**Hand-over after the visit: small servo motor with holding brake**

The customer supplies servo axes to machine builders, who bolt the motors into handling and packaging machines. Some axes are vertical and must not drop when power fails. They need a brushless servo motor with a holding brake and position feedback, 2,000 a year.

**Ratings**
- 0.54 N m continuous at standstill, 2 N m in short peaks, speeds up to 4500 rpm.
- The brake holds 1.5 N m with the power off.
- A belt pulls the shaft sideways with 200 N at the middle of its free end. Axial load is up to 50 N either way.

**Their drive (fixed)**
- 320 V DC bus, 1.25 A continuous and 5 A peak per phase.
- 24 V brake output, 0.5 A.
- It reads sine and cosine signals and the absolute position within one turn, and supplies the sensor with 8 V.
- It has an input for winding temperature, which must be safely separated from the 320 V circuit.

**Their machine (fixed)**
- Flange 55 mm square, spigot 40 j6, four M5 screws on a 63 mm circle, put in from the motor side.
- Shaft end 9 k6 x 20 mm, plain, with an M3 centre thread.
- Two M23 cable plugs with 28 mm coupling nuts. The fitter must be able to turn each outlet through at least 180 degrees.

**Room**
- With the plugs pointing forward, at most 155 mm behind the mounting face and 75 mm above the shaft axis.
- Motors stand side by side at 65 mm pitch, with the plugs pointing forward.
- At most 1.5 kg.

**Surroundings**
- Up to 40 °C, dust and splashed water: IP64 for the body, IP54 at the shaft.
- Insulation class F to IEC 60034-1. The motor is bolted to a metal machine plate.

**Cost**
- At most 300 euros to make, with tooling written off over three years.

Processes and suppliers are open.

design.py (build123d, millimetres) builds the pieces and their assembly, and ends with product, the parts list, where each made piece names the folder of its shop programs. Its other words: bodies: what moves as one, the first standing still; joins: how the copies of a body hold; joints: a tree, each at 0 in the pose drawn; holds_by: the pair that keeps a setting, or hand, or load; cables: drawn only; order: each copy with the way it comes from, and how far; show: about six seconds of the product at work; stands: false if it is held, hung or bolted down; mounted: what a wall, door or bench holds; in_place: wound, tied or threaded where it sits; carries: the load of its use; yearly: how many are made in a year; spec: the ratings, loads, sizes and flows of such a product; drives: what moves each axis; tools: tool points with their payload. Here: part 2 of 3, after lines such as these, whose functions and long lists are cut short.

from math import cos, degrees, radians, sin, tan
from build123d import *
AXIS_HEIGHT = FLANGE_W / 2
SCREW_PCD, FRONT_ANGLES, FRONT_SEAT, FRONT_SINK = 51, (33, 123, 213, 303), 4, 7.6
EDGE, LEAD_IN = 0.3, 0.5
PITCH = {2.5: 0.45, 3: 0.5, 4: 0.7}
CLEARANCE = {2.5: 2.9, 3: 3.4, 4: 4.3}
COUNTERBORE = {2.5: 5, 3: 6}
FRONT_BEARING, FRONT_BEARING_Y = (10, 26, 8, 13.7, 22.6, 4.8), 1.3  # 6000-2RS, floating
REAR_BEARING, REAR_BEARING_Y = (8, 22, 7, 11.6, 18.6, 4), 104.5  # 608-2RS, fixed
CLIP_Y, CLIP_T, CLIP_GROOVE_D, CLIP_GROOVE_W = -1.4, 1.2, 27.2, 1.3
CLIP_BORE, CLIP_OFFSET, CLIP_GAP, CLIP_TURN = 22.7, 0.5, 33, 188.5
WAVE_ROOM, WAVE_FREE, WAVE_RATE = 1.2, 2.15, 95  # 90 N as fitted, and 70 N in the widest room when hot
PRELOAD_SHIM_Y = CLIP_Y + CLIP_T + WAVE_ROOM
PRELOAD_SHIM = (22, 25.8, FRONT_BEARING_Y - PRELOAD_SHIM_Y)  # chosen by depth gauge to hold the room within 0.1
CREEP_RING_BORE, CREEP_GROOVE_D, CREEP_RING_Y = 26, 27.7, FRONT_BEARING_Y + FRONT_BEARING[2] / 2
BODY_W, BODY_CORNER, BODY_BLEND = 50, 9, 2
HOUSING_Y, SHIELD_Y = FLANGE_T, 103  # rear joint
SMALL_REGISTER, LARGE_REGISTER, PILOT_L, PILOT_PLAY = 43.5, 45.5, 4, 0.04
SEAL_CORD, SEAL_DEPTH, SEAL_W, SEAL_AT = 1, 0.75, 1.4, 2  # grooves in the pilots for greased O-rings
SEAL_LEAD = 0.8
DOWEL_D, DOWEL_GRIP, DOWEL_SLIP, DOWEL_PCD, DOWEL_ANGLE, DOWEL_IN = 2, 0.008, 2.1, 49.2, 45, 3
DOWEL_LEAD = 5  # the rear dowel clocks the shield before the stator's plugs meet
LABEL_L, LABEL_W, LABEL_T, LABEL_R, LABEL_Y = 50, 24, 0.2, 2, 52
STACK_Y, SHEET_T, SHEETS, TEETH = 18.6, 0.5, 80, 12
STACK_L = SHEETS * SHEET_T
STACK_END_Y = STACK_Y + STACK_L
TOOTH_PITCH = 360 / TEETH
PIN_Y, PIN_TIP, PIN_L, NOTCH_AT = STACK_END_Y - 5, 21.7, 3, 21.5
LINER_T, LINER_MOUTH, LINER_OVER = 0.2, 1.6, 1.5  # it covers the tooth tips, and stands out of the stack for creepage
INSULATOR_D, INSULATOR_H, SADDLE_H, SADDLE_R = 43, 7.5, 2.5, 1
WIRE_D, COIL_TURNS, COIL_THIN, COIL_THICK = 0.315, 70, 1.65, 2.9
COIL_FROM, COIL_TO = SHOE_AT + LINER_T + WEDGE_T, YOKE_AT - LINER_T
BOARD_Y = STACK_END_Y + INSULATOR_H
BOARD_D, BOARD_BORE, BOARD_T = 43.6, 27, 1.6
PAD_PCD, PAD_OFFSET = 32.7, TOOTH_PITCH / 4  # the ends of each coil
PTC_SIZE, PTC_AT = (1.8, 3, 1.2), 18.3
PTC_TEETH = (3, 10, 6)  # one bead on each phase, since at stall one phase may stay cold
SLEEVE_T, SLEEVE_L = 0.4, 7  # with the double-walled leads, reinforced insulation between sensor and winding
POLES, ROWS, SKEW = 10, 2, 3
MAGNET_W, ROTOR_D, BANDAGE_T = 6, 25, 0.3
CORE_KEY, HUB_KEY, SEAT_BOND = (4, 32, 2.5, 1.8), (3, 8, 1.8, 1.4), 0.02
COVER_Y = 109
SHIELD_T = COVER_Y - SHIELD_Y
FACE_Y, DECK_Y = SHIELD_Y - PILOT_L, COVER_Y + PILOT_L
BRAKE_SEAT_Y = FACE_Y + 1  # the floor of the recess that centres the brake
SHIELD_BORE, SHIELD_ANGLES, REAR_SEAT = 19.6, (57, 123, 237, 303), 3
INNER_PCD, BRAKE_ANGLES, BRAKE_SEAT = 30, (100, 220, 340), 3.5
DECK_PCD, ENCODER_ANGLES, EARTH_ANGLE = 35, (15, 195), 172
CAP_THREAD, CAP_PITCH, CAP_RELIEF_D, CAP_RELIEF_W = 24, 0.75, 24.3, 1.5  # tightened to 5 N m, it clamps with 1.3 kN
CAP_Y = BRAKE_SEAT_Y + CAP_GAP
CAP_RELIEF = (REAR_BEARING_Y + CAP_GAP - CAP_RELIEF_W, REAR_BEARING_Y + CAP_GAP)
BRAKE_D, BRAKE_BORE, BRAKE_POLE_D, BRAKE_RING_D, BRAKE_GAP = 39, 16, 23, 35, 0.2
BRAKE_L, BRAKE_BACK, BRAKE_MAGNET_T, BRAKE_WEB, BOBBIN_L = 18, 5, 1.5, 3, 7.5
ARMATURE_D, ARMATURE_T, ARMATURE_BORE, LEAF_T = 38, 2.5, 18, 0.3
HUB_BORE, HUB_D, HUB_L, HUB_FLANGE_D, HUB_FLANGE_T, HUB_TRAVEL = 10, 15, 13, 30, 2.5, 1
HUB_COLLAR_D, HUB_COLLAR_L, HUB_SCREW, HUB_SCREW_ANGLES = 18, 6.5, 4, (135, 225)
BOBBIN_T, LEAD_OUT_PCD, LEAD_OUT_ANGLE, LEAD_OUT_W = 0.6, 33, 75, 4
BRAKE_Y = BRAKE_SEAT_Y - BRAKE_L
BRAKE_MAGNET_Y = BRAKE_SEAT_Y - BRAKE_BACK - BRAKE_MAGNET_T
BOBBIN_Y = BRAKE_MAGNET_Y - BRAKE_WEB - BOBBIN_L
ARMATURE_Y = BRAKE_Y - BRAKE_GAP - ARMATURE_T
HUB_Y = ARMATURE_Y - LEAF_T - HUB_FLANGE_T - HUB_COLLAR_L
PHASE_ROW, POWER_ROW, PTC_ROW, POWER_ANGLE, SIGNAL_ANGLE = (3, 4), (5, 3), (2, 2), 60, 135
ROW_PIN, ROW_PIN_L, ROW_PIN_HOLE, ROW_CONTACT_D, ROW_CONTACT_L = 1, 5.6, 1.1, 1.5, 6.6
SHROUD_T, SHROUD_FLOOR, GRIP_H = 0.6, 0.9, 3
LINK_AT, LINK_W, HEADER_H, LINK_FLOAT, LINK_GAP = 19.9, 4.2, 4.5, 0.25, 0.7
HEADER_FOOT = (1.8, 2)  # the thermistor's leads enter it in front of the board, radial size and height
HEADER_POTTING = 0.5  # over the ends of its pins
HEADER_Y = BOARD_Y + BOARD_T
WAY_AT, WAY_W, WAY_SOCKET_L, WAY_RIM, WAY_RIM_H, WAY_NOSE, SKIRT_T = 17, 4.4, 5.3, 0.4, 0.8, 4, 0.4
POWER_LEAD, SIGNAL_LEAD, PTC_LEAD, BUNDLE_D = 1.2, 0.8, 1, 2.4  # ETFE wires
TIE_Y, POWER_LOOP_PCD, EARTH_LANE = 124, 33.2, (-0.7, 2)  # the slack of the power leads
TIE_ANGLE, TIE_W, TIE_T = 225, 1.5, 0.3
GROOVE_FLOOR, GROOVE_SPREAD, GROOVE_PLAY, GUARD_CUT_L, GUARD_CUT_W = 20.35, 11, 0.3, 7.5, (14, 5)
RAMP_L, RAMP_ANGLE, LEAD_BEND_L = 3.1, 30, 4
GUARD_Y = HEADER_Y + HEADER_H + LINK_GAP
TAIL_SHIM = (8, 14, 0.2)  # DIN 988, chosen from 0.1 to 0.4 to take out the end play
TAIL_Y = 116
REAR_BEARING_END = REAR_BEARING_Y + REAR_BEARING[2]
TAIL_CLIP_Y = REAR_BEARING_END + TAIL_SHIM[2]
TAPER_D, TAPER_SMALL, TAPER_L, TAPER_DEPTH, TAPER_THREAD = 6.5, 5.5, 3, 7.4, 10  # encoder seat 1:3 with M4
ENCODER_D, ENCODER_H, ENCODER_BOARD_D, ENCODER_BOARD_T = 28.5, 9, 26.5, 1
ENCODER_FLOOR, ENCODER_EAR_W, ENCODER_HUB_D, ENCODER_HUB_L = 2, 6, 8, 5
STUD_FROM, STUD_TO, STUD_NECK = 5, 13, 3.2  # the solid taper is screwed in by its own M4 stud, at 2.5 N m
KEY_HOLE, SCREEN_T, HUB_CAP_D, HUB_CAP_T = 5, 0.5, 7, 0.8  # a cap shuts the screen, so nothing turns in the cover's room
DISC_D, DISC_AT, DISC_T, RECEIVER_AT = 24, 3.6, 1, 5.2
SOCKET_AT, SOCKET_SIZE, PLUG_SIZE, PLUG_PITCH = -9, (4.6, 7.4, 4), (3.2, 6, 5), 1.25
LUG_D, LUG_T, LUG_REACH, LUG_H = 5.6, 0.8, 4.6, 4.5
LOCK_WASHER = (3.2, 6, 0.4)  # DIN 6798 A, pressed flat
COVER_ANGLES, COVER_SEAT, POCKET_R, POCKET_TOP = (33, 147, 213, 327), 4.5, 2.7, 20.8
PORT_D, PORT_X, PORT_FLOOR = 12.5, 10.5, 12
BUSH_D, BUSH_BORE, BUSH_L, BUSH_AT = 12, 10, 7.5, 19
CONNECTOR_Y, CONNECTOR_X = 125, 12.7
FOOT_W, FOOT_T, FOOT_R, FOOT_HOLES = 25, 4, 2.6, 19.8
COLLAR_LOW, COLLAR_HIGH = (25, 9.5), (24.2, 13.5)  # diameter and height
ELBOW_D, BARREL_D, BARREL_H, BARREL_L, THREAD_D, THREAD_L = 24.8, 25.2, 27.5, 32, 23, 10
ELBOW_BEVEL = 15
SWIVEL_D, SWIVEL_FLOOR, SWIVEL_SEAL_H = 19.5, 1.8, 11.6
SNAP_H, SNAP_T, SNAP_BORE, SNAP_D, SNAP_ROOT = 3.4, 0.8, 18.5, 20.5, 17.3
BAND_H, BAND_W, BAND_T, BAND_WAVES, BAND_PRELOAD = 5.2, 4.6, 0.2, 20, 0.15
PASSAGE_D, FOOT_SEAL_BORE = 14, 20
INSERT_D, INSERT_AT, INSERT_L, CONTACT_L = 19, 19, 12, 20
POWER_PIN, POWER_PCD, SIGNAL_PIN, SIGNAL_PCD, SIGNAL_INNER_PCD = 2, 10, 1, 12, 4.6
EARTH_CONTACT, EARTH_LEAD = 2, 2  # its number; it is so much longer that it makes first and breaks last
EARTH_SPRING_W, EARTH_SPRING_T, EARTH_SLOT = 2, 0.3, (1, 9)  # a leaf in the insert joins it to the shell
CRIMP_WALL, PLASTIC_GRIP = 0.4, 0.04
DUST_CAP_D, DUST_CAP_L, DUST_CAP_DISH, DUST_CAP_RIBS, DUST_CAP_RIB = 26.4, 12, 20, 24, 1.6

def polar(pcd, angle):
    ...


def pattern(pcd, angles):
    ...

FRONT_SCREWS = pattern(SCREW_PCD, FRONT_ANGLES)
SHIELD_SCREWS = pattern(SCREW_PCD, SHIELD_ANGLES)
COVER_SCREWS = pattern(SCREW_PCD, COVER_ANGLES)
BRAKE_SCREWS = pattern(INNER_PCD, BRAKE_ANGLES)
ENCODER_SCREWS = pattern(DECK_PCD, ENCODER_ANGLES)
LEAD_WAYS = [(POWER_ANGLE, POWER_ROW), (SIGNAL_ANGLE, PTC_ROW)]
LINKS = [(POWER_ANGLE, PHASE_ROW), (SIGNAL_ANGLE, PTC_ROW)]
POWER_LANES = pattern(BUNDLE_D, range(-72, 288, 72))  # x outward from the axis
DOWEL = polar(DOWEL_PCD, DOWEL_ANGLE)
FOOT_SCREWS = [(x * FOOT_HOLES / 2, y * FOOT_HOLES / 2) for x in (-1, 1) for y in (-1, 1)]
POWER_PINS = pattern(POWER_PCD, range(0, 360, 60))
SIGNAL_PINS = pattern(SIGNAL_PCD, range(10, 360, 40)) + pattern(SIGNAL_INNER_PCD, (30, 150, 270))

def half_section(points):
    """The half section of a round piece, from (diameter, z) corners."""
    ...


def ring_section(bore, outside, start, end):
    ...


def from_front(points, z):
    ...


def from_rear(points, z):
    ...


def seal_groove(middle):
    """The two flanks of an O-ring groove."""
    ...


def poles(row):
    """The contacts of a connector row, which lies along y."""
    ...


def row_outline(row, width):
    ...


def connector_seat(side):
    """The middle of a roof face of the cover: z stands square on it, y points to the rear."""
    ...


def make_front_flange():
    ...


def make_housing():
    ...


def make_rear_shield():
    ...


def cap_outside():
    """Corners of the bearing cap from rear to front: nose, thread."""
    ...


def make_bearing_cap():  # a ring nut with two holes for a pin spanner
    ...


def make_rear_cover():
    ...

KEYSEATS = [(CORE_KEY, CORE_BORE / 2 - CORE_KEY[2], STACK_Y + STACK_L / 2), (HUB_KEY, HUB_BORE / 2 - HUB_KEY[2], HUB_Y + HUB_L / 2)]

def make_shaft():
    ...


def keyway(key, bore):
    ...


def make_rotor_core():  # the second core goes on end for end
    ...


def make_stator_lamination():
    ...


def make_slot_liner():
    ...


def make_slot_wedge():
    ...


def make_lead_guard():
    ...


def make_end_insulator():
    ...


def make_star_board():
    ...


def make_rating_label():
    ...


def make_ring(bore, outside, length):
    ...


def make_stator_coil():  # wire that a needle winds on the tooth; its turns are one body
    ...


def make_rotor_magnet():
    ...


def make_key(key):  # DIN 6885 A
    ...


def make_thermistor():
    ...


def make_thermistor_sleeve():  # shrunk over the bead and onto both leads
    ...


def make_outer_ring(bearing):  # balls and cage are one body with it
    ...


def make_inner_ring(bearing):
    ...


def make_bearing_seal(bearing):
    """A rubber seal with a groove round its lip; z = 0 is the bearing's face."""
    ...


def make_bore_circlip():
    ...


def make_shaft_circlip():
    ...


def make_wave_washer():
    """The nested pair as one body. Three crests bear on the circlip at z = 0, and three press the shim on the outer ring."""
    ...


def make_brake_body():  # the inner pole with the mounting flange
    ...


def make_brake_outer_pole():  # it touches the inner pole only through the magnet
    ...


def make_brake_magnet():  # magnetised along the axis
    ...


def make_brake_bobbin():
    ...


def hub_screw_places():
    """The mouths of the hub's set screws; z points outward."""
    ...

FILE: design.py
def make_brake_hub():
    flange = HUB_COLLAR_L + HUB_FLANGE_T
    with BuildPart() as hub:
        revolve(half_section([(HUB_BORE, 0), (HUB_COLLAR_D, 0), (HUB_COLLAR_D, HUB_COLLAR_L), (HUB_FLANGE_D, HUB_COLLAR_L),
                              (HUB_FLANGE_D, flange), (HUB_D, flange), (HUB_D, HUB_L), (HUB_BORE, HUB_L)]), Axis.Z)
        chamfer(hub.edges().filter_by(GeomType.CIRCLE).group_by(SortBy.RADIUS)[0], EDGE)
        extrude(keyway(HUB_KEY, HUB_BORE), HUB_L, mode=Mode.SUBTRACT)
        with Locations(hub_screw_places()):
            Hole(HUB_SCREW / 2, HUB_COLLAR_D / 2)
    return hub.part


def make_encoder_body():  # centred in the shield's bore
    spigot, bore, rim = SHIELD_BORE - PILOT_PLAY, ENCODER_HUB_D + 1, SHIELD_BORE - 3
    with BuildPart() as body:
        with BuildSketch():
            SlotCenterToCenter(DECK_PCD, ENCODER_EAR_W, rotation=ENCODER_ANGLES[0])
            Circle(ENCODER_BOARD_D / 2, mode=Mode.SUBTRACT)
            with Locations(ENCODER_SCREWS):
                Circle(CLEARANCE[3] / 2, mode=Mode.SUBTRACT)
        extrude(amount=ENCODER_FLOOR)
        revolve(half_section([(bore, LEAD_IN), (rim, LEAD_IN), (rim, -1.2), (spigot - 2 * EDGE, -1.2), (spigot, EDGE - 1.2), (spigot, 0),
                              (ENCODER_D, 0), (ENCODER_D, ENCODER_H), (ENCODER_BOARD_D, ENCODER_H),
                              (ENCODER_BOARD_D, ENCODER_FLOOR), (bore, ENCODER_FLOOR)]), Axis.Z)
    return body.part


def plug_outline(grip=0):
    """The encoder's plug, keyed by one cut corner."""
    with BuildSketch() as outline:
        with Locations((SOCKET_AT, 0)):
            Rectangle(PLUG_SIZE[0] + grip, PLUG_SIZE[1] + grip)
        chamfer(outline.vertices().group_by(Axis.X)[0].sort_by(Axis.Y)[0], LEAD_IN)
    return outline.sketch


def make_receiver_board():  # with its chips and socket
    pocket = plug_outline()
    with BuildPart() as board:
        revolve(ring_section(ENCODER_HUB_D + 1, ENCODER_BOARD_D, -ENCODER_BOARD_T, 0), Axis.Z)
        with BuildSketch():
            with Locations(pattern(-2 * SOCKET_AT, (-90, 0, 90))):
                Rectangle(5, 5)
        extrude(amount=1)
        with BuildSketch():
            with Locations((SOCKET_AT, 0)):
                Rectangle(*SOCKET_SIZE[:2])
            add(pocket, mode=Mode.SUBTRACT)
        extrude(amount=SOCKET_SIZE[2])
    return board.part


def make_encoder_screen():
    with BuildPart() as screen:
        with BuildSketch():
            Circle(ENCODER_D / 2)
            Circle(KEY_HOLE / 2, mode=Mode.SUBTRACT)
            with Locations((SOCKET_AT, 0)):
                Rectangle(SOCKET_SIZE[0] + LEAD_IN, SOCKET_SIZE[1] + LEAD_IN, mode=Mode.SUBTRACT)
        extrude(amount=SCREEN_T)
    return screen.part


def make_hub_cap():
    with BuildPart() as cap:
        revolve(ring_section(0, HUB_CAP_D, 0, HUB_CAP_T), Axis.Z)
        revolve(ring_section(0, KEY_HOLE + PLASTIC_GRIP, -HUB_CAP_T, 0), Axis.Z)
    return cap.part


def make_encoder_rotor():  # z = 0 is the taper's gauge diameter
    disc = DECK_Y + DISC_AT - TAIL_Y
    with BuildPart() as rotor:
        revolve(half_section([*shank(4, STUD_TO)[:3], (4, -STUD_FROM), (STUD_NECK, -STUD_FROM), (STUD_NECK, -TAPER_L),
                              (TAPER_SMALL, -TAPER_L), (TAPER_D, 0), (TAPER_D, LEAD_IN), (ENCODER_HUB_D, LEAD_IN),
                              (ENCODER_HUB_D, ENCODER_HUB_L), (0, ENCODER_HUB_L)]), Axis.Z)
        revolve(ring_section(ENCODER_HUB_D, DISC_D, disc, disc + DISC_T), Axis.Z)
        with BuildSketch(Plane.XY.offset(ENCODER_HUB_L)):
            RegularPolygon(3 / 2, 6, major_radius=False)
        extrude(amount=-3, mode=Mode.SUBTRACT)
    return rotor.part


def make_encoder_plug():
    with BuildPart() as plug:
        extrude(plug_outline(PLASTIC_GRIP), PLUG_SIZE[2])
    return plug.part


def make_earth_lug():  # a ring tongue with an upright crimp barrel
    with BuildPart() as lug:
        with BuildSketch():
            Circle(LUG_D / 2)
            Rectangle(2, LUG_REACH, align=(Align.CENTER, Align.MIN))
            Circle(3.2 / 2, mode=Mode.SUBTRACT)
        extrude(amount=LUG_T)
        with BuildSketch():
            with Locations((0, LUG_REACH)):
                Circle(1.3)
        extrude(amount=LUG_H)
    return lug.part


def make_lock_washer():
    bore, outside, thickness = LOCK_WASHER
    with BuildPart() as washer:
        with BuildSketch():
            Circle(outside / 2)
            Circle(bore / 2, mode=Mode.SUBTRACT)
            with PolarLocations(outside / 2, 9):
                Rectangle(1.4, 0.3, mode=Mode.SUBTRACT)
        extrude(amount=thickness)
    return washer.part


def make_row_pin():
    with BuildPart() as pin:
        revolve(ring_section(0, ROW_PIN, 0, ROW_PIN_L), Axis.Z)
        chamfer(pin.edges().group_by(Axis.Z)[-1], EDGE)
    return pin.part


def make_row_contact():
    with BuildPart() as contact:
        revolve(ring_section(0, ROW_CONTACT_D, -ROW_CONTACT_L, 0), Axis.Z)
        with Locations(from_front([(0, 0)], -ROW_CONTACT_L)):
            Hole(ROW_PIN / 2, WAY_NOSE)
    return contact.part


def make_header(row, foot=False):  # z = 0 is the board's rear face
    with BuildPart() as header:
        extrude(row_outline(row, LINK_W), HEADER_H)
        extrude(Pos(0, 0, SHROUD_FLOOR) * row_outline(row, LINK_W - 2 * SHROUD_T), HEADER_H, mode=Mode.SUBTRACT)
        chamfer(header.faces().sort_by(Axis.Z)[-1].inner_wires()[0].edges(), EDGE)
        if foot:
            extrude(row_outline(row, LINK_W), -BOARD_T)
            with Locations(((HEADER_FOOT[0] - LINK_W) / 2, 0, -BOARD_T)):
                Box(HEADER_FOOT[0], row[1], HEADER_FOOT[1], align=(Align.CENTER, Align.CENTER, Align.MAX))
        with Locations(from_rear(poles(row), SHROUD_FLOOR)):
            Hole(ROW_PIN / 2, SHROUD_FLOOR + BOARD_T - HEADER_POTTING)
    return header.part


def make_link_plug(row):  # its contacts float to meet the header's pins; they are drawn centred
    with BuildPart() as plug:
        extrude(row_outline(row, LINK_W), GRIP_H)
        extrude(row_outline(row, LINK_W - 2 * (SHROUD_T + LINK_FLOAT)), GRIP_H - ROW_CONTACT_L)
        chamfer(plug.edges().group_by(Axis.Z)[0], EDGE)
        with Locations(poles(row)):
            Hole(ROW_CONTACT_D / 2)
    return plug.part


def nose_outline(row, grip=0):
    """The nose of a plug on the shield, keyed by a groove in one flank."""
    width = WAY_W - 2 * SHROUD_T + grip
    with BuildSketch() as outline:
        add(row_outline(row, width))
        with Locations((-width / 2, 0)):
            Rectangle(ROW_PIN, ROW_PIN, mode=Mode.SUBTRACT)
    return outline.sketch


def make_way_socket(row):  # its rim lies on the shield at z = 0
    length = DECK_Y - BRAKE_SEAT_Y
    with BuildPart() as socket:
        extrude(row_outline(row, WAY_W + PLASTIC_GRIP), -length)
        extrude(row_outline(row, WAY_W + 2 * WAY_RIM), WAY_RIM_H)
        extrude(Pos(0, 0, WAY_RIM_H) * nose_outline(row), -WAY_NOSE, mode=Mode.SUBTRACT)
        extrude(Pos(0, 0, -WAY_SOCKET_L) * row_outline(row, WAY_W - 2 * SKIRT_T), -length, mode=Mode.SUBTRACT)
        chamfer(socket.faces().sort_by(Axis.Z)[0].outer_wire().edges(), SKIRT_T / 2)
        with Locations(poles(row)):
            Hole(ROW_PIN / 2)
    return socket.part


def make_way_plug(row):
    with BuildPart() as plug:
        extrude(row_outline(row, WAY_W), GRIP_H)
        extrude(nose_outline(row, PLASTIC_GRIP), GRIP_H - ROW_CONTACT_L)
        with Locations(poles(row)):
            Hole(ROW_CONTACT_D / 2)
    return plug.part


def make_lead_tie():  # it laces the six power leads into one bundle
    with BuildSketch() as bundle:
        Polygon(*POWER_LANES[:3], EARTH_LANE, *POWER_LANES[3:], align=None)
        offset(amount=POWER_LEAD / 2)
    with BuildPart() as tie:
        with BuildSketch():
            add(bundle.sketch)
            offset(amount=TIE_T)
            add(bundle.sketch, mode=Mode.SUBTRACT)
        extrude(amount=TIE_W / 2, both=True)
    return tie.part


def make_connector_foot():
    (low_d, low_h), (high_d, high_h) = COLLAR_LOW, COLLAR_HIGH
    with BuildPart() as foot:
        with BuildSketch():
            RectangleRounded(FOOT_W, FOOT_W, FOOT_R)
        extrude(amount=FOOT_T)
        revolve(half_section([(0, FOOT_T), (high_d, FOOT_T), (low_d, FOOT_T + LEAD_IN), (low_d, low_h), (high_d, low_h + LEAD_IN),
                              (high_d, high_h), (0, high_h)]), Axis.Z)
        with Locations(from_rear(FOOT_SCREWS, FOOT_T)):
            CounterBoreHole(2.7 / 2, COUNTERBORE[2.5] / 2, 0)
        # Swivel bore, and the grooves of seal and snap ring
        revolve(half_section([(0, 0), (PASSAGE_D, 0), (PASSAGE_D, SWIVEL_FLOOR), (SWIVEL_D, SWIVEL_FLOOR), (SWIVEL_D, high_h - SEAL_LEAD),
                              (SWIVEL_D + 2 * EDGE, high_h), (0, high_h)]), Axis.Z, mode=Mode.SUBTRACT)
        groove = FOOT_SEAL_BORE + SEAL_CORD
        revolve(ring_section(groove - SEAL_W, groove + SEAL_W, 0, SEAL_DEPTH), Axis.Z, mode=Mode.SUBTRACT)
        revolve(ring_section(0, SNAP_D, SNAP_H, SNAP_H + SNAP_T), Axis.Z, mode=Mode.SUBTRACT)
    return foot.part


def insert_outline(grip=0):
    """The outline of a contact insert, with its keyway."""
    with BuildSketch() as outline:
        Circle((INSERT_D + grip) / 2)
        with Locations((0, INSERT_D / 2)):
            Rectangle(2, 2, mode=Mode.SUBTRACT)
    return outline.sketch


def make_connector_elbow():
    """The barrel points toward -y. From its tip, the stem has grooves for snap ring, spring band and seal."""
    barrel = Plane.XZ.shift_origin((0, 0, BARREL_H))
    stem, root, shoulder = SWIVEL_D - PILOT_PLAY, SWIVEL_D - 2 * SEAL_DEPTH, COLLAR_HIGH[1]
    seat, tip = insert_outline(), SWIVEL_FLOOR + EDGE
    with BuildPart() as elbow:
        revolve(half_section([(0, tip), (stem - 2 * EDGE, tip), (stem, tip + EDGE), (stem, shoulder),
                              (ELBOW_D - 2 * EDGE, shoulder), (ELBOW_D, shoulder + EDGE), (ELBOW_D, BARREL_H), (0, BARREL_H)]), Axis.Z)
        for d, flanks in ((SNAP_ROOT, (SNAP_H - PILOT_PLAY, SNAP_H + SNAP_T + PILOT_PLAY)), (root, (BAND_H, BAND_H + BAND_W)),
                          (root, seal_groove(SWIVEL_SEAL_H))):
            revolve(ring_section(d, ELBOW_D, *flanks), Axis.Z, mode=Mode.SUBTRACT)
        with BuildSketch(Plane.XY.offset(BARREL_H)):
            Circle(BARREL_D / 2)
            Rectangle(BARREL_D, BARREL_L, align=(Align.CENTER, Align.MAX))
            split(bisect_by=Plane.YZ)
        revolve(axis=Axis((0, 0, BARREL_H), (0, 1, 0)))
        with BuildSketch(barrel.offset(BARREL_L)):
            Circle(THREAD_D / 2)
        extrude(amount=THREAD_L)
        chamfer(elbow.edges().group_by(Axis.Y)[0], LEAD_IN)
        split(bisect_by=Plane((0, ELBOW_BEVEL, BARREL_H), z_dir=(0, -1, -1)))
        # Lead passage and the seat of the insert
        revolve(ring_section(0, PASSAGE_D, 0, BARREL_H + 3), Axis.Z, mode=Mode.SUBTRACT)
        with BuildSketch(barrel.offset(-3)):
            Circle(INSERT_D / 2 - 1.2)
        extrude(amount=BARREL_L, mode=Mode.SUBTRACT)
        with BuildSketch(barrel.offset(INSERT_AT)):
            add(seat)
        extrude(amount=BARREL_L, mode=Mode.SUBTRACT)
    return elbow.part


def make_snap_ring():
    with BuildPart() as ring:
        revolve(ring_section(SNAP_BORE, SNAP_D, 0, SNAP_T), Axis.Z, 330)
    return ring.part


def make_spring_band():  # a slit, corrugated strip whose crests press into the foot's bore
    root, crest = SWIVEL_D - 2 * SEAL_DEPTH, SWIVEL_D + 2 * BAND_PRELOAD - 2 * BAND_T
    waves = [(crest if n % 2 else root, n * 180 / BAND_WAVES) for n in range(2 * BAND_WAVES - 1)]
    with BuildPart() as band:
        with BuildSketch():
            Polygon(*[polar(d + 2 * BAND_T, angle) for d, angle in waves], *[polar(*at) for at in waves[::-1]], align=None)
        extrude(amount=BAND_W)
    return band.part


def earth_place():
    """The earth contact in its insert; x points to the shell."""
    return Rot(0, 0, (EARTH_CONTACT - 1) * 360 / len(POWER_PINS)) * Pos(POWER_PCD / 2, 0)


def make_insert(pins, pin_d, earthed=False):
    with BuildPart() as insert:
        extrude(insert_outline(PLASTIC_GRIP), INSERT_L)
        with Locations(pins):
            Hole((pin_d - PLASTIC_GRIP) / 2 + CRIMP_WALL)
        if earthed:
            with Locations(earth_place() * Pos(0, 0, EARTH_SLOT[0])):
                Box(INSERT_D, EARTH_SPRING_W, EARTH_SLOT[1] - EARTH_SLOT[0], align=(Align.MIN, Align.CENTER, Align.MIN), mode=Mode.SUBTRACT)
    return insert.part


def make_earth_spring():  # one leg lies on the earth contact, the other presses into the shell's bare bore
    (low, high), barrel = EARTH_SLOT, POWER_PIN / 2 + CRIMP_WALL
    reach, t = (INSERT_D - POWER_PCD) / 2 + BAND_PRELOAD, EARTH_SPRING_T
    with BuildPart() as spring:
        with BuildSketch(Plane.XZ):
            Polygon((barrel, high), (barrel, low), (barrel + 3 * t, low), (reach, high - 2), (reach, high - 1), (reach - t, high - 1),
                    (reach - t, high - 2), (barrel + 2 * t, low + t), (barrel + t, low + t), (barrel + t, high), align=None)
        extrude(amount=EARTH_SPRING_W / 2, both=True)
    return spring.part


def make_contact(pin_d, length=CONTACT_L):
    with BuildPart() as contact:
        revolve(half_section([(0, 0), (pin_d + 2 * CRIMP_WALL, 0), (pin_d + 2 * CRIMP_WALL, INSERT_L), (pin_d, INSERT_L),
                              (pin_d, length - pin_d / 2), (pin_d / 2, length), (0, length)]), Axis.Z)
    return contact.part


def make_dust_cap():
    with BuildPart() as cap:
        revolve(half_section([(THREAD_D, 0), (DUST_CAP_D, 0), (DUST_CAP_D, DUST_CAP_L), (DUST_CAP_DISH, DUST_CAP_L),
                              (DUST_CAP_DISH - 1.6, DUST_CAP_L - 0.8), (0, DUST_CAP_L - 0.8), (0, THREAD_L - LEAD_IN),
                              (THREAD_D, THREAD_L - LEAD_IN)]), Axis.Z)
        fillet(cap.edges().group_by(Axis.Z)[-1].sort_by(SortBy.RADIUS)[-1], 1)
        with BuildSketch():
            with PolarLocations(DUST_CAP_D / 2 - DUST_CAP_RIB / 4, DUST_CAP_RIBS, 180 / DUST_CAP_RIBS):
                Circle(DUST_CAP_RIB / 2)
        extrude(amount=DUST_CAP_L - 1.2)
    return cap.part


def make_o_ring(bore):
    with BuildPart() as ring:
        Torus((bore + SEAL_CORD) / 2, SEAL_CORD / 2)
    return ring.part


def make_dowel(length):  # ISO 2338 m6
    with BuildPart() as dowel:
        revolve(ring_section(0, DOWEL_D + DOWEL_GRIP, 0, length), Axis.Z)
        chamfer(dowel.edges().filter_by(GeomType.CIRCLE), 0.2)
    return dowel.part


def shank(d, length):
    return [(0, -length), (0.76 * d, -length), (d, 0.12 * d - length), (d, 0)]


def make_socket_screw(d, length):  # ISO 4762
    head, key = {2.5: (4.5, 2), 3: (5.5, 2.5)}[d]
    with BuildPart() as screw:
        revolve(half_section([*shank(d, length), (head, 0), (head, d), (0, d)]), Axis.Z)
        fillet(screw.edges().group_by(Axis.Z)[-1], d / 10)
        with BuildSketch(Plane.XY.offset(d)):
            RegularPolygon(key / 2, 6, major_radius=False)
        extrude(amount=-0.55 * d, mode=Mode.SUBTRACT)
    return screw.part


def make_pan_screw(length):  # ISO 7045 M3
    with BuildPart() as screw:
        revolve(half_section([*shank(3, length), (5.6, 0), (5.6, 1.1), (4.8, 2), (3.2, 2.4), (0, 2.4)]), Axis.Z)
        with BuildSketch(Plane.XY.offset(2.4)):
            Rectangle(3, 0.6)
            Rectangle(0.6, 3)
        extrude(amount=-1.4, mode=Mode.SUBTRACT)
    return screw.part


def make_set_screw():  # ISO 4026 M4 x 4
    with BuildPart() as screw:
        revolve(half_section([*shank(HUB_SCREW, HUB_SCREW), (0, 0)]), Axis.Z)
        with BuildSketch():
            RegularPolygon(2 / 2, 6, major_radius=False)
        extrude(amount=-1.5, mode=Mode.SUBTRACT)
    return screw.part


# Places in the product

def on_axis(y, turn=0):
    return Pos(0, y, AXIS_HEIGHT) * Rot(-90, 0, 180 + turn)


def in_row(place, row, z):
    return [place * Pos(x, y, z) for x, y in poles(row)]


FLIP = Rot(0, 180, 0)
SEATS = [on_axis(COVER_Y) * connector_seat(side) for side in (1, -1)]  # power on the left, signal on the right
BARRELS = [seat * Pos(0, 0, BARREL_H) * Rot(90, 0, 0) for seat in SEATS]
INSERTS = [barrel * Pos(0, 0, INSERT_AT) for barrel in BARRELS]
CORE_PLACES = [on_axis(STACK_Y), on_axis(STACK_END_Y) * Rot(180, 0, 0)]
MAGNET_PLACES = [core * Rot(0, 0, SKEW / 2 + pole * 360 / POLES) for core in CORE_PLACES for pole in range(POLES)]  # north and south in turn
KEY_PLACES = [on_axis(middle) * Pos(floor, 0) for _, floor, middle in KEYSEATS]
COIL_SLOPE = (COIL_THICK - COIL_THIN) / (COIL_TO - COIL_FROM)
PTC_Y = STACK_END_Y + SADDLE_H + COIL_THIN + COIL_SLOPE * (PTC_AT - COIL_FROM)
PTC_PLACES = [on_axis(PTC_Y, tooth * TOOTH_PITCH) * Plane((PTC_AT, 0, 0), (1, 0, COIL_SLOPE), (-COIL_SLOPE, 0, 1)).location
              * Pos(0, 0, SLEEVE_T + PTC_SIZE[2] / 2) for tooth in PTC_TEETH]
HUB_SCREW_PLACES = [on_axis(HUB_Y) * place for place in hub_screw_places()]
HEADERS, LINK_PLUGS = [[on_axis(y, angle) * Pos(LINK_AT, 0) for angle, _ in LINKS] for y in (HEADER_Y, GUARD_Y)]
WAY_SOCKETS, WAY_PLUGS = [[on_axis(y, angle) * Pos(WAY_AT, 0) for angle, _ in LEAD_WAYS] for y in (DECK_Y, DECK_Y + WAY_RIM_H)]
LIVE_PINS = [at for n, at in enumerate(POWER_PINS, 1) if n != EARTH_CONTACT]
LUG_PLACE = on_axis(DECK_Y, EARTH_ANGLE) * Pos(DECK_PCD / 2, 0) * Rot(0, 0, 172)
PLUG_Y = DECK_Y + RECEIVER_AT + ENCODER_BOARD_T
SOCKET_TURNS = (12, 30, 5, 0)

if __name__ == "__main__":
    lamination, liner, insulator, coil = make_stator_lamination(), make_slot_liner(), make_end_insulator(), make_stator_coil()
    wedge, thermistor, sleeve = make_slot_wedge(), make_thermistor(), make_thermistor_sleeve()
    core, magnet = make_rotor_core(), make_rotor_magnet()

    front_seal, rear_seal = make_bearing_seal(FRONT_BEARING), make_bearing_seal(REAR_BEARING)
    foot, elbow, dust_cap, set_screw = make_connector_foot(), make_connector_elbow(), make_dust_cap(), make_set_screw()
    power_contact, signal_contact = make_contact(POWER_PIN), make_contact(SIGNAL_PIN)
    row_pin, row_contact = make_row_pin(), make_row_contact()
    main_screw = make_socket_screw(3, 14)
    long_screw, short_screw, encoder_screw = make_socket_screw(2.5, 10), make_socket_screw(2.5, 8), make_pan_screw(8)
    end_ring, foot_ring = make_o_ring(SMALL_REGISTER - 2 * SEAL_DEPTH), make_o_ring(FOOT_SEAL_BORE)
    swivel_ring, snap_ring, spring_band = make_o_ring(SWIVEL_D - 2 * SEAL_DEPTH), make_snap_ring(), make_spring_band()
    port_bush = make_ring(BUSH_BORE, BUSH_D, BUSH_L)
    brake_coil = make_ring(BRAKE_POLE_D + 2 * BOBBIN_T, BRAKE_RING_D - 2 * BOBBIN_T, BOBBIN_L - 2 * BOBBIN_T)
    assembly = Compound(children=[
        on_axis(HOUSING_Y) * make_housing(),  # Housing-1
        on_axis(0) * make_front_flange(),  # Front flange-1
        on_axis(SHIELD_Y) * make_rear_shield(),  # Rear shield-1
        on_axis(CAP_Y) * make_bearing_cap(),  # Bearing cap-1
        on_axis(COVER_Y) * make_rear_cover(),  # Rear cover-1
        Location((BODY_W / 2, LABEL_Y, AXIS_HEIGHT), (0, 90, 0)) * make_rating_label(),  # Rating label-1
        *[on_axis(STACK_Y + n * SHEET_T) * lamination for n in range(SHEETS)],  # Stator lamination
        *[on_axis(STACK_Y - LINER_OVER, (n + 0.5) * TOOTH_PITCH) * liner for n in range(TEETH)],  # Slot liner
        on_axis(STACK_Y) * FLIP * insulator,  # End insulator-1
        on_axis(STACK_END_Y) * insulator,  # End insulator-2
        *[on_axis(STACK_Y + STACK_L / 2, n * TOOTH_PITCH) * coil for n in range(TEETH)],  # Stator coil
        *[on_axis(STACK_Y - SADDLE_H, (n + 0.5) * TOOTH_PITCH) * wedge for n in range(TEETH)],  # Slot wedge
        *[place * thermistor for place in PTC_PLACES],  # Thermistor
        *[place * sleeve for place in PTC_PLACES],  # Thermistor sleeve
        on_axis(BOARD_Y) * make_star_board(),  # Star board-1
        HEADERS[0] * make_header(PHASE_ROW),  # Phase header-1
        *[place * row_pin for place in in_row(HEADERS[0], PHASE_ROW, -BOARD_T)],  # Phase header contact
        HEADERS[1] * make_header(PTC_ROW, foot=True),  # Thermistor header-1
        *[place * row_pin for place in in_row(HEADERS[1], PTC_ROW, HEADER_POTTING - BOARD_T)],  # Thermistor header contact
        on_axis(PIN_Y) * Location((-PIN_TIP, 0, 0), (0, -90, 0)) * make_dowel(PIN_L),  # Stator dowel-1
        on_axis(0) * make_shaft(),  # Shaft-1
        KEY_PLACES[0] * make_key(CORE_KEY),  # Rotor key-1
        KEY_PLACES[1] * make_key(HUB_KEY),  # Brake key-1
        *[place * core for place in CORE_PLACES],  # Rotor core
        *[place * magnet for place in MAGNET_PLACES],  # Rotor magnet
        on_axis(STACK_Y) * make_ring(ROTOR_D, ROTOR_D + 2 * BANDAGE_T, STACK_L),  # Rotor bandage-1
        on_axis(FRONT_BEARING_Y) * make_outer_ring(FRONT_BEARING),  # Front bearing outer ring-1
        on_axis(FRONT_BEARING_Y) * make_inner_ring(FRONT_BEARING),  # Front bearing inner ring-1
        on_axis(FRONT_BEARING_Y) * front_seal,  # Front bearing seal-1
        on_axis(FRONT_BEARING_Y + FRONT_BEARING[2]) * FLIP * front_seal,  # Front bearing seal-2
        on_axis(REAR_BEARING_Y) * make_outer_ring(REAR_BEARING),  # Rear bearing outer ring-1
        on_axis(REAR_BEARING_Y) * make_inner_ring(REAR_BEARING),  # Rear bearing inner ring-1
        on_axis(REAR_BEARING_Y) * rear_seal,  # Rear bearing seal-1
        on_axis(REAR_BEARING_END) * FLIP * rear_seal,  # Rear bearing seal-2
        on_axis(CLIP_Y + CLIP_T, CLIP_TURN) * make_wave_washer(),  # Wave washer-1
        on_axis(PRELOAD_SHIM_Y) * make_ring(*PRELOAD_SHIM),  # Preload shim-1
        on_axis(CLIP_Y, CLIP_TURN) * make_bore_circlip(),  # Bore circlip-1
        on_axis(REAR_BEARING_END) * make_ring(*TAIL_SHIM),  # Bearing shim-1
        on_axis(TAIL_CLIP_Y) * make_shaft_circlip(),  # Shaft circlip-1
        on_axis(BRAKE_Y) * make_brake_body(),  # Brake body-1
        on_axis(BRAKE_Y) * make_brake_outer_pole(),  # Brake outer pole-1
        on_axis(BRAKE_MAGNET_Y) * make_brake_magnet(),  # Brake magnet-1
        on_axis(BOBBIN_Y) * make_brake_bobbin(),  # Brake bobbin-1
        on_axis(BOBBIN_Y + BOBBIN_T) * brake_coil,  # Brake coil-1
        on_axis(ARMATURE_Y) * make_ring(ARMATURE_BORE, ARMATURE_D, ARMATURE_T),  # Brake armature-1
        on_axis(ARMATURE_Y - LEAF_T) * make_ring(ARMATURE_BORE, HUB_FLANGE_D, LEAF_T),  # Brake spring-1
        on_axis(HUB_Y) * make_brake_hub(),  # Brake hub-1
        on_axis(GUARD_Y) * make_lead_guard(),  # Lead guard-1
        LINK_PLUGS[0] * make_link_plug(PHASE_ROW),  # Phase plug-1
        *[place * row_contact for place in in_row(LINK_PLUGS[0], PHASE_ROW, GRIP_H)],  # Phase plug contact
        LINK_PLUGS[1] * make_link_plug(PTC_ROW),  # Thermistor plug-1
        *[place * row_contact for place in in_row(LINK_PLUGS[1], PTC_ROW, GRIP_H)],  # Thermistor plug contact
        on_axis(DECK_Y) * make_encoder_body(),  # Encoder body-1
        on_axis(DECK_Y + ENCODER_FLOOR) * make_ring(ENCODER_HUB_D + 1, ENCODER_BOARD_D, ENCODER_BOARD_T),  # Encoder transmitter board-1
        on_axis(PLUG_Y) * make_receiver_board(),  # Encoder receiver board-1
        on_axis(DECK_Y + ENCODER_H) * make_encoder_screen(),  # Encoder screen-1
        on_axis(TAIL_Y) * make_encoder_rotor(),  # Encoder rotor-1
        on_axis(DECK_Y + ENCODER_H + SCREEN_T) * make_hub_cap(),  # Hub cap-1
        on_axis(PLUG_Y) * make_encoder_plug(),  # Encoder plug-1
        LUG_PLACE * make_earth_lug(),  # Earth lug-1
        LUG_PLACE * Pos(0, 0, LUG_T) * make_lock_washer(),  # Lock washer-1
        WAY_SOCKETS[0] * make_way_socket(POWER_ROW),  # Power socket-1
        *[place * row_pin for place in in_row(WAY_SOCKETS[0], POWER_ROW, -WAY_SOCKET_L)],  # Power socket contact
        WAY_SOCKETS[1] * make_way_socket(PTC_ROW),  # Sensor socket-1
        *[place * row_pin for place in in_row(WAY_SOCKETS[1], PTC_ROW, -WAY_SOCKET_L)],  # Sensor socket contact
        WAY_PLUGS[0] * make_way_plug(POWER_ROW),  # Power plug-1
        *[place * row_contact for place in in_row(WAY_PLUGS[0], POWER_ROW, GRIP_H)],  # Power plug contact
        WAY_PLUGS[1] * make_way_plug(PTC_ROW),  # Sensor plug-1
        *[place * row_contact for place in in_row(WAY_PLUGS[1], PTC_ROW, GRIP_H)],  # Sensor plug contact
        on_axis(TIE_Y, TIE_ANGLE) * Pos(POWER_LOOP_PCD / 2, 0) * Rot(-90, 0, 0) * make_lead_tie(),  # Lead tie-1
        *[on_axis(CONNECTOR_Y) * Pos(side * PORT_X, BUSH_AT) * Rot(-90, 0, 0) * port_bush for side in (1, -1)],  # Port bush
        *[seat * foot for seat in SEATS],  # Connector foot
        *[seat * elbow for seat in SEATS],  # Connector elbow
        *[seat * Pos(0, 0, SNAP_H) * snap_ring for seat in SEATS],  # Swivel snap ring
        *[seat * Pos(0, 0, BAND_H) * spring_band for seat in SEATS],  # Swivel spring
        INSERTS[0] * make_insert(POWER_PINS, POWER_PIN, earthed=True),  # Power insert-1
        INSERTS[1] * make_insert(SIGNAL_PINS, SIGNAL_PIN),  # Signal insert-1
        *[INSERTS[0] * Pos(*at) * power_contact for at in LIVE_PINS],  # Power contact
        INSERTS[0] * earth_place() * make_contact(POWER_PIN, CONTACT_L + EARTH_LEAD),  # Earth contact-1
        INSERTS[0] * earth_place() * make_earth_spring(),  # Earth spring-1
        *[INSERTS[1] * Pos(*at) * signal_contact for at in SIGNAL_PINS],  # Signal contact
        *[barrel * Pos(0, 0, BARREL_L + LEAD_IN) * dust_cap for barrel in BARRELS],  # Dust cap
        *[on_axis(y + SEAL_AT) * end_ring for y in (HOUSING_Y, COVER_Y)],  # End O-ring
        on_axis(SHIELD_Y - SEAL_AT) * make_o_ring(LARGE_REGISTER - 2 * SEAL_DEPTH),  # Shield O-ring-1
        on_axis(CREEP_RING_Y) * make_o_ring(CREEP_RING_BORE),  # Bearing O-ring-1
        *[seat * Pos(0, 0, SEAL_DEPTH / 2) * foot_ring for seat in SEATS],  # Foot O-ring
        *[seat * Pos(0, 0, SWIVEL_SEAL_H) * swivel_ring for seat in SEATS],  # Swivel O-ring
        on_axis(HOUSING_Y - DOWEL_IN) * Pos(*DOWEL) * make_dowel(2 * DOWEL_IN),  # Front dowel-1
        on_axis(SHIELD_Y - DOWEL_LEAD) * Pos(*DOWEL) * make_dowel(DOWEL_LEAD + SHIELD_T + DOWEL_IN),  # Rear dowel-1
        *[on_axis(FRONT_SEAT) * Pos(*at) * Rot(0, 0, turn) * FLIP * main_screw for at, turn in zip(FRONT_SCREWS, SOCKET_TURNS)],  # Flange screw
        *[on_axis(COVER_Y - REAR_SEAT) * Pos(*at) * short_screw for at in SHIELD_SCREWS],  # Shield screw
        *[on_axis(COVER_Y + COVER_SEAT) * Pos(*at) * long_screw for at in COVER_SCREWS],  # Cover screw
        *[place * set_screw for place in HUB_SCREW_PLACES],  # Hub screw
        *[on_axis(DECK_Y - BRAKE_SEAT) * Pos(*at) * main_screw for at in BRAKE_SCREWS],  # Brake screw
        *[on_axis(DECK_Y + ENCODER_FLOOR) * Pos(*at) * encoder_screw for at in ENCODER_SCREWS],  # Encoder screw
        LUG_PLACE * Pos(0, 0, LUG_T + LOCK_WASHER[2]) * make_pan_screw(6),  # Earth screw-1
        *[seat * Pos(x, y, FOOT_T) * short_screw for seat in SEATS for x, y in FOOT_SCREWS],  # Connector screw
    ])


# Wiring. Stator, rear end and cover are each wired on the bench, and joined by plugs. The cover's leads make one turn
# round its room: that slack lets the elbows swivel, and a finger reach the plugs with the cover held beside them

FRONT, REAR, UPWARD = (0, -1, 0), (0, 1, 0), (0, 0, 1)
CLOCKWISE, ANTICLOCKWISE = -1, 1
ELBOWS = ("power elbow", "signal elbow")
POWER_PLUG_CONTACTS = (3, 4, 5, 6, 1)  # U, V, W and the brake pair
PTC_CONTACTS, ENCODER_CONTACTS = (6, 7), (2, 1, 9, 8, 3, 4, 10, 12)
BYPASS_PCD = 2 * GROOVE_FLOOR + POWER_LEAD + GROOVE_PLAY
POWER_LOOP_Y, PTC_LOOP_Y, PTC_LOOP_PCD, ENCODER_LOOP_Y, ENCODER_LOOP_PCD = 122.5, 120.6, 39, 131.5, 29
PTC_WIRE_Y = PTC_Y + SLEEVE_T + PTC_SIZE[2] / 2


def spot(y, at, way=REAR):
    return ["frame", (on_axis(y) * Pos(*at)).position, way]


def round_axis(pcd, sense, stops):
    """Points of a turn round the motor's axis, from (angle, station) stops."""
    return [spot(y, polar(pcd, angle), on_axis(y, angle).y_axis.direction * sense) for angle, y in stops]


def on_part(place, at, way=REAR):
    return ["frame", (place * Pos(*at)).position, way]


def into_socket(way, pole):
    return on_part(WAY_SOCKETS[way], (*poles(LEAD_WAYS[way][1])[pole], -WAY_SOCKET_L))


def out_of_plug(way, pole):
    return on_part(WAY_PLUGS[way], (*poles(LEAD_WAYS[way][1])[pole], GRIP_H))


def over_ramp(way, pole, groove):
    """From the back of a link plug's contact, in two arcs, into its groove."""
    start = on_part(LINK_PLUGS[way], (*poles(LINKS[way][1])[pole], GRIP_H))
    end = spot(GUARD_Y + GRIP_H + LEAD_BEND_L, groove)
    chord = (end[1] - start[1]).normalized()
    return [start, ["frame", (start[1] + end[1]) / 2, chord * 2 * chord.Y - Vector(REAR)], end]


def past_brake(way, pole, turn, aside):
    """From a plug along its groove in the guard, inward behind the brake, and up the shield's slot into a socket."""
    angle = LEAD_WAYS[way][0]
    mouth = Vector(WAY_AT + (WAY_W - POWER_LEAD) / 2 - SKIRT_T, aside).rotate(Axis.Z, angle)
    groove = polar(BYPASS_PCD, angle + turn)
    return [*over_ramp(way, pole, groove), spot(FACE_Y - GUARD_CUT_L, groove), spot(BRAKE_SEAT_Y, mouth), into_socket(way, pole)]


def to_contact(connector, pin):
    """Up the elbow's stem and round into the back of a contact."""
    seat, insert = SEATS[connector], INSERTS[connector]
    return [[ELBOWS[connector], (seat * Pos(0.6 * pin[0], 0.6 * pin[1], COLLAR_HIGH[1] + 1)).position, seat.z_axis.direction],
            [ELBOWS[connector], (insert * Pos(*pin)).position, insert.z_axis.direction]]


def power_loop(lane, contact):
    """From the tie round the encoder, then up through the cover's port."""
    low, high = TIE_Y - lane[1], CONNECTOR_Y - lane[1]
    return [*round_axis(POWER_LOOP_PCD + 2 * lane[0], ANTICLOCKWISE, [(TIE_ANGLE, low), (290, high), (360, high)]),
            spot(high, (PORT_X + 1 + lane[0], BUSH_AT), UPWARD), *to_contact(0, POWER_PINS[contact - 1])]


def coil_end(angle):
    return {"d": WIRE_D, "finish": "copper", "through": [spot(y, polar(PAD_PCD, angle)) for y in (STACK_END_Y + SADDLE_H + COIL_THIN, BOARD_Y)]}


def phase_link(n):
    return past_brake(0, n, (n - 1) * GROOVE_SPREAD, (poles(PHASE_ROW)[n][1] + poles(POWER_ROW)[n][1]) / 2)


def brake_lead(n):
    at = Vector(LEAD_OUT_PCD / 2, (n - 0.5) * POWER_LEAD).rotate(Axis.Z, LEAD_OUT_ANGLE)
    return [*(spot(y, at) for y in (BOBBIN_Y + BOBBIN_L - BOBBIN_T, BRAKE_SEAT_Y)), into_socket(0, PHASE_ROW[0] + n)]


def power_lead(n):
    lane, start = POWER_LANES[n], POWER_ANGLE + degrees(poles(POWER_ROW)[n][1] / WAY_AT)
    stops = [(angle, y - lane[1]) for angle, y in ((start + 22, POWER_LOOP_Y), (SIGNAL_ANGLE, POWER_LOOP_Y), (EARTH_ANGLE, TIE_Y))]
    return [out_of_plug(0, n), *round_axis(POWER_LOOP_PCD + 2 * lane[0], ANTICLOCKWISE, stops), *power_loop(lane, POWER_PLUG_CONTACTS[n])]


def earth_lead():
    return [on_part(LUG_PLACE, (0, LUG_REACH, LUG_H)),
            *round_axis(POWER_LOOP_PCD + 2 * EARTH_LANE[0], ANTICLOCKWISE, [(EARTH_ANGLE, TIE_Y - EARTH_LANE[1])]),
            *power_loop(EARTH_LANE, EARTH_CONTACT)]


def at_bead(n, side, sense):
    """Where a wire meets one side of a thermistor and leaves its sleeve, in the order of travel."""
    stops = [on_part(PTC_PLACES[n], (0, side * length / 2, 0), PTC_PLACES[n].y_axis.direction * sense) for length in (PTC_SIZE[1], SLEEVE_L)]
    return stops[::side * sense]


def thermistor_link(n):
    """Clockwise over the coil ends from one bead to the next."""
    teeth = [PTC_TEETH[n] - step for step in range(1, (PTC_TEETH[n] - PTC_TEETH[n + 1]) % TEETH)]
    return [*at_bead(n, CLOCKWISE, CLOCKWISE), *round_axis(2 * PTC_AT, CLOCKWISE, [(tooth * TOOTH_PITCH, PTC_WIRE_Y) for tooth in teeth]),
            *at_bead(n + 1, ANTICLOCKWISE, CLOCKWISE)]


def thermistor_tail(n):
    """From the first or the last bead into the foot of the header."""
    sense, foot = (ANTICLOCKWISE, CLOCKWISE)[n], ((HEADER_FOOT[0] - LINK_W) / 2, poles(PTC_ROW)[n][1], -BOARD_T - HEADER_FOOT[1] / 2)
    return [*at_bead(-n, sense, sense), *round_axis(2 * PTC_AT, sense, [(SIGNAL_ANGLE - sense * TOOTH_PITCH * 0.7, PTC_WIRE_Y)]),
            on_part(HEADERS[1], foot, HEADERS[1].y_axis.direction * sense)]


def sensor_link(n):
    aside = (n - 0.5) * PTC_LEAD
    return past_brake(1, n, degrees(2 * aside / BYPASS_PCD), aside)


def thermistor_lead(n):
    """Outside of the power leads and the other way round, to the signal connector."""
    aside = (0.5 - n) * PTC_LEAD
    low, high = PTC_LOOP_Y + aside, CONNECTOR_Y - 1.8 + aside
    return [out_of_plug(1, n),
            *round_axis(PTC_LOOP_PCD, CLOCKWISE, [(SIGNAL_ANGLE - 21, low + 0.5), (90, low), (55, low), (0, low), (-60, low), (-120, (low + high) / 2), (-180, high)]),
            spot(high, (aside - PORT_X - 2.5, BUSH_AT), UPWARD), *to_contact(1, SIGNAL_PINS[PTC_CONTACTS[n] - 1])]


def encoder_lead(n):
    x, y = (n // 4 - 0.5) * PLUG_PITCH, (n % 4 - 1.5) * PLUG_PITCH
    high, low = ENCODER_LOOP_Y - y, CONNECTOR_Y + 1.7 - y
    return [spot(PLUG_Y + PLUG_SIZE[2], (SOCKET_AT + x, y)), spot(high, (SOCKET_AT + x, 7), UPWARD),
            *round_axis(ENCODER_LOOP_PCD - 2 * x, CLOCKWISE, [(90, high), (0, high), (-90, high), (-180, low)]),
            spot(low, (x - PORT_X - 1, BUSH_AT), UPWARD), *to_contact(1, SIGNAL_PINS[ENCODER_CONTACTS[n] - 1])]


def lead(d, colour, through):
    return {"d": d, "finish": f"{colour} plastic", "through": through}


def copies(name, count):
    return [f"{name}-{n + 1}" for n in range(count)]


def thread(d, start, end, male=False, pitch=None):
    return {"male": male, "d": d, "pitch": pitch or PITCH.get(d, 1), "from": start, "to": end}


def made(folder, material, finish, **more):
    return {"folder": folder, "material": material, "finish": finish, **more}


def bought(name, material, finish, grams, **more):
    return {"bought": name, "material": material, "finish": finish, "grams": grams, **more}


def with_contacts(name):
    return [f"{name}-1", *copies(f"{name} contact", ROW_CONNECTORS[name][0][0])]


def put(names, way, travel):
    return {"put": [names] if isinstance(names, str) else names, "from": way, "travel": travel}


LAMINATIONS, LINERS, COILS = copies("Stator lamination", SHEETS), copies("Slot liner", TEETH), copies("Stator coil", TEETH)
WEDGES, MAGNETS = copies("Slot wedge", TEETH), copies("Rotor magnet", POLES * ROWS)
THERMISTORS, SLEEVES = copies("Thermistor", len(PTC_TEETH)), copies("Thermistor sleeve", len(PTC_TEETH))
POWER_CONTACTS, SIGNAL_CONTACTS = [*copies("Power contact", len(LIVE_PINS)), "Earth contact-1"], copies("Signal contact", len(SIGNAL_PINS))
BRAKE_FIXED = ["Brake body-1", "Brake outer pole-1", "Brake magnet-1", "Brake bobbin-1", "Brake coil-1"]
BRAKE_TURNING = ["Brake hub-1", "Brake spring-1", "Brake armature-1"]
ENCODER_PARTS = ["Encoder body-1", "Encoder transmitter board-1", "Encoder receiver board-1", "Encoder screen-1", "Encoder rotor-1"]
BEARING_PARTS = {end: [f"{end} bearing {part}" for part in ("outer ring-1", "inner ring-1", "seal-1", "seal-2")] for end in ("Front", "Rear")}
BEARING_6000 = "sealed ball bearing 6000-2RS 10 x 26 x 8, clearance C3, polyurea grease for 160 C"
BEARING_608 = "sealed ball bearing 608-2RS 8 x 22 x 7, clearance C3, polyurea grease for 160 C"
BRAKE = "permanent magnet holding brake 2 N m, 24 V 10 W"
ENCODER = "capacitive absolute encoder, single turn, 16 sin/cos periods, 7 to 12 V 50 mA"
SLEEVED_PTC = "bead of a triple PTC winding thermistor 150 C, DIN 44082, in aramid and polyester shrink sleeves, reinforced insulation tested at 4 kV"
ROW_CONNECTORS = {  # row, trade name, material and colour of the housing, its grams
    "Phase header": (PHASE_ROW, "shrouded blind-mate board header, 3 poles, pitch 4, 600 V 8 A, 180 C", "PPS-GF40", "black", 0.2),
    "Phase plug": (PHASE_ROW, "floating blind-mate crimp plug, 3 poles, pitch 4, 600 V 8 A, 180 C", "PPS-GF40", "black", 0.3),
    "Thermistor header": (PTC_ROW, "potted blind-mate wire header, 2 poles, pitch 2, housing tested at 4 kV, 180 C", "PPS-GF40", "black", 0.15),
    "Thermistor plug": (PTC_ROW, "floating blind-mate crimp plug, 2 poles, pitch 2, 180 C", "PPS-GF40", "black", 0.15),
    "Power socket": (POWER_ROW, "keyed panel socket with bushing skirt, 5 poles, pitch 3, 600 V 8 A", "PA6-GF30 V0", "black", 0.5),
    "Power plug": (POWER_ROW, "keyed crimp plug, 5 poles, pitch 3, 600 V 8 A", "PA6-GF30 V0", "black", 0.45),
    "Sensor socket": (PTC_ROW, "keyed panel socket with bushing skirt, 2 poles, pitch 2", "PA6-GF30 V0", "white", 0.2),
    "Sensor plug": (PTC_ROW, "keyed crimp plug, 2 poles, pitch 2", "PA6-GF30 V0", "white", 0.15),
}
POWER_COLOURS = ("black", "brown", "grey", "red", "blue")
BLACK_PAINT, SEAL_RED = "#141414 paint", "#7c241c plastic"

product = {
    "name": "Brushless servo motor with holding brake, 55 mm flange",
    "yearly": 2000,
    "pieces": {
        "Housing": made("housing", "aluminium 6063-T6", BLACK_PAINT),
        "Front flange": made("front_flange", "aluminium 6061-T6", "aluminium"),
        "Rear shield": made("rear_shield", "aluminium 6061-T6", BLACK_PAINT,
                            threads=[thread(CAP_THREAD, (0, 0, BRAKE_SEAT_Y - SHIELD_Y), (0, 0, CAP_RELIEF[0] - SHIELD_Y), pitch=CAP_PITCH)]),
        "Bearing cap": made("bearing_cap", "brass C360", "brass",
                            threads=[thread(CAP_THREAD, (0, 0, 0), (0, 0, cap_outside()[-2][1]), male=True, pitch=CAP_PITCH)]),
        "Rear cover": made("rear_cover", "aluminium A380", BLACK_PAINT),
        "Rating label": made("rating_label", "PET", "light grey plastic"),
        "Stator lamination": made("stator_lamination", "electrical steel M400-50A", "steel"),  # its bonding varnish insulates sheet from sheet
        "Slot liner": made("slot_liner", "PET", "white plastic"),  # polyester film faced with aramid paper, class F
        "Slot wedge": made("slot_wedge", "PPSU", "#c98a2b plastic"),
        "Lead guard": made("lead_guard", "PPS-GF40", "black plastic"),
        "End insulator": made("end_insulator", "PPS-GF40", "black plastic"),
        "Stator coil": bought(f"enamelled copper winding wire {WIRE_D} mm, grade 2, class H, {COIL_TURNS} turns", "copper", "copper", 5.1),
        "Star board": made("star_board", "FR4", "green plastic"),  # a laminate rated for 155 C
        "Shaft": made("shaft", "alloy steel 42CrMo4", "steel"),
        "Rotor core": made("rotor_core", "sintered steel", "steel"),
        "Rotor key": bought("parallel key DIN 6885 A 4 x 4 x 32", "steel C45", "steel", 3.9),
        "Brake key": bought("parallel key DIN 6885 A 3 x 3 x 8", "steel C45", "steel", 0.5),
        "Rotor magnet": bought("NdFeB loaf magnet N38SH 20 x 6 x 2.5, nickel plated, supplied unmagnetised", "NdFeB", "nickel", 2.1),
        "Rotor bandage": bought("glass fibre banding tape with epoxy, three layers of 0.1", "glass fibre", "#c9b777 plastic", 1.7),
        "Thermistor": bought(SLEEVED_PTC, "ceramic", "blue plastic", 0.03),
        "Thermistor sleeve": bought(SLEEVED_PTC, "PET", "white plastic", 0.05),
        "Front bearing outer ring": bought(BEARING_6000, "bearing steel 100Cr6", "steel", 13),
        "Front bearing inner ring": bought(BEARING_6000, "bearing steel 100Cr6", "steel", 4.5),
        "Front bearing seal": bought(BEARING_6000, "rubber FKM", SEAL_RED, 0.6),
        "Rear bearing outer ring": bought(BEARING_608, "bearing steel 100Cr6", "steel", 8),
        "Rear bearing inner ring": bought(BEARING_608, "bearing steel 100Cr6", "steel", 3),
        "Rear bearing seal": bought(BEARING_608, "rubber FKM", SEAL_RED, 0.4),
        "Wave washer": bought(f"nested pair of bearing preload wave spring washers for a 26 bore, free height {WAVE_FREE}, {WAVE_RATE} N/mm",
                              "spring steel", "#1c3450 paint", 1, flexible=True),
        "Preload shim": bought("bearing shim ring 22 x 25.8 x 0.3", "steel", "steel", 0.3),
        "Bearing shim": bought("shim ring DIN 988 8 x 14 x 0.2", "steel", "steel", 0.16),
        "Bore circlip": bought("internal circlip DIN 472 26 x 1.2", "spring steel", "blackened steel", 1.6, flexible=True),
        "Shaft circlip": bought("external circlip DIN 471 8 x 0.8", "spring steel", "blackened steel", 0.2, flexible=True),
        "Brake body": bought(BRAKE, "steel", "zinc steel", 50,
                             threads=[thread(3, (*at, BRAKE_L), (*at, BRAKE_L - BRAKE_BACK)) for at in BRAKE_SCREWS]),
        "Brake outer pole": bought(BRAKE, "steel", "zinc steel", 33),
        "Brake magnet": bought(BRAKE, "NdFeB", "nickel", 4.7),
        "Brake bobbin": bought(BRAKE, "PA6-GF30", "white plastic", 1.4),
        "Brake coil": bought(BRAKE, "copper", "copper", 16),
        "Brake armature": bought(BRAKE, "steel", "steel", 17),
        "Brake spring": bought(BRAKE, "spring steel", "blackened steel", 1.1),
        "Brake hub": bought(BRAKE, "steel", "steel", 23,
                            threads=[thread(HUB_SCREW, at.position, (at * Pos(0, 0, -HUB_SCREW)).position) for at in hub_screw_places()]),
        "Encoder body": bought(ENCODER, "aluminium", "aluminium", 7),
        "Encoder transmitter board": bought(ENCODER, "FR4", "green plastic", 1),
        "Encoder receiver board": bought(ENCODER, "FR4", "green plastic", 2),
        "Encoder screen": bought(ENCODER, "steel", "steel", 2),
        "Encoder rotor": bought(ENCODER, "stainless steel 303", "steel", 5, threads=[thread(4, (0, 0, -STUD_FROM), (0, 0, -STUD_TO), male=True)]),
        "Hub cap": bought("blanking cap for a 5 hole", "PA6", "black plastic", 0.05),
        "Encoder plug": bought("keyed crimp plug, 2 x 4 poles, pitch 1.25", "PA6", "white plastic", 0.3),
        "Earth lug": bought("earth ring terminal M3, angled, tinned", "copper", "tin", 0.4),
        "Lock washer": bought("serrated lock washer DIN 6798 A 3.2", "spring steel", "zinc steel", 0.06),
        **{name: bought(unit, material, f"{colour} plastic", grams) for name, (_, unit, material, colour, grams) in ROW_CONNECTORS.items()},
        **{f"{name} contact": bought(unit, "brass", "gold", 0.07 if "plug" in name else 0.037) for name, (_, unit, *_) in ROW_CONNECTORS.items()},
        "Lead tie": bought("aramid lacing tape 1.5 x 0.3, knotted as a cable tie", "fabric", "white plastic", 0.02),
        "Port bush": bought("silicone cable bush 12 x 10, 7.5 long", "silicone", "white plastic", 0.3),
        "Connector foot": bought("M23 receptacle swivel flange 25 x 25, bore and underside bare", "zinc", BLACK_PAINT, 22),
        "Connector elbow": bought("M23 angled receptacle shell, stem and bore bare", "zinc", BLACK_PAINT, 81,
                                  threads=[thread(THREAD_D, (0, -BARREL_L, BARREL_H), (0, -BARREL_L - THREAD_L, BARREL_H), male=True)]),
        "Swivel snap ring": bought("snap ring of the M23 swivel receptacle", "spring steel", "steel", 0.35, flexible=True),
        "Swivel spring": bought("tolerance ring of the M23 swivel receptacle, a corrugated spring band that slips at 5 N m",
                                "stainless spring steel 301", "steel", 0.45, flexible=True),
        "Earth spring": bought("earth contact spring of the M23 power insert", "phosphor bronze", "tin", 0.08, flexible=True),
        "Power insert": bought("M23 power connector insert, 5 poles and earth, 630 V", "PA6-GF30 V0", "black plastic", 4),
        "Signal insert": bought("M23 signal connector insert, 12 poles, 160 V", "PBT-GF30 V0", "black plastic", 4),
        "Power contact": bought("crimp pin contact 2 mm, 20 A", "brass", "gold", 0.8),

        "Earth contact": bought("leading earth crimp pin contact 2 mm, 20 A", "brass", "gold", 0.85),
        "Signal contact": bought("crimp pin contact 1 mm, 7 A", "brass", "gold", 0.3),
        "Dust cap": bought("ribbed dust cap M23 x 1", "LDPE", "#161616 plastic", 2.2,
                           threads=[thread(THREAD_D, (0, 0, 0), (0, 0, THREAD_L - LEAD_IN))]),
        "End O-ring": {"bought": "ORING 42x1", "material": "rubber FKM"},
        "Shield O-ring": {"bought": "ORING 44x1", "material": "rubber FKM"},
        "Bearing O-ring": {"bought": "ORING 26x1", "material": "rubber FKM"},
        "Foot O-ring": {"bought": "ORING 20x1", "material": "rubber FKM"},
        "Swivel O-ring": {"bought": "ORING 18x1", "material": "rubber FKM"},
        "Front dowel": {"bought": "ISO2338 2x6"},
        "Stator dowel": {"bought": "ISO2338 2x3"},
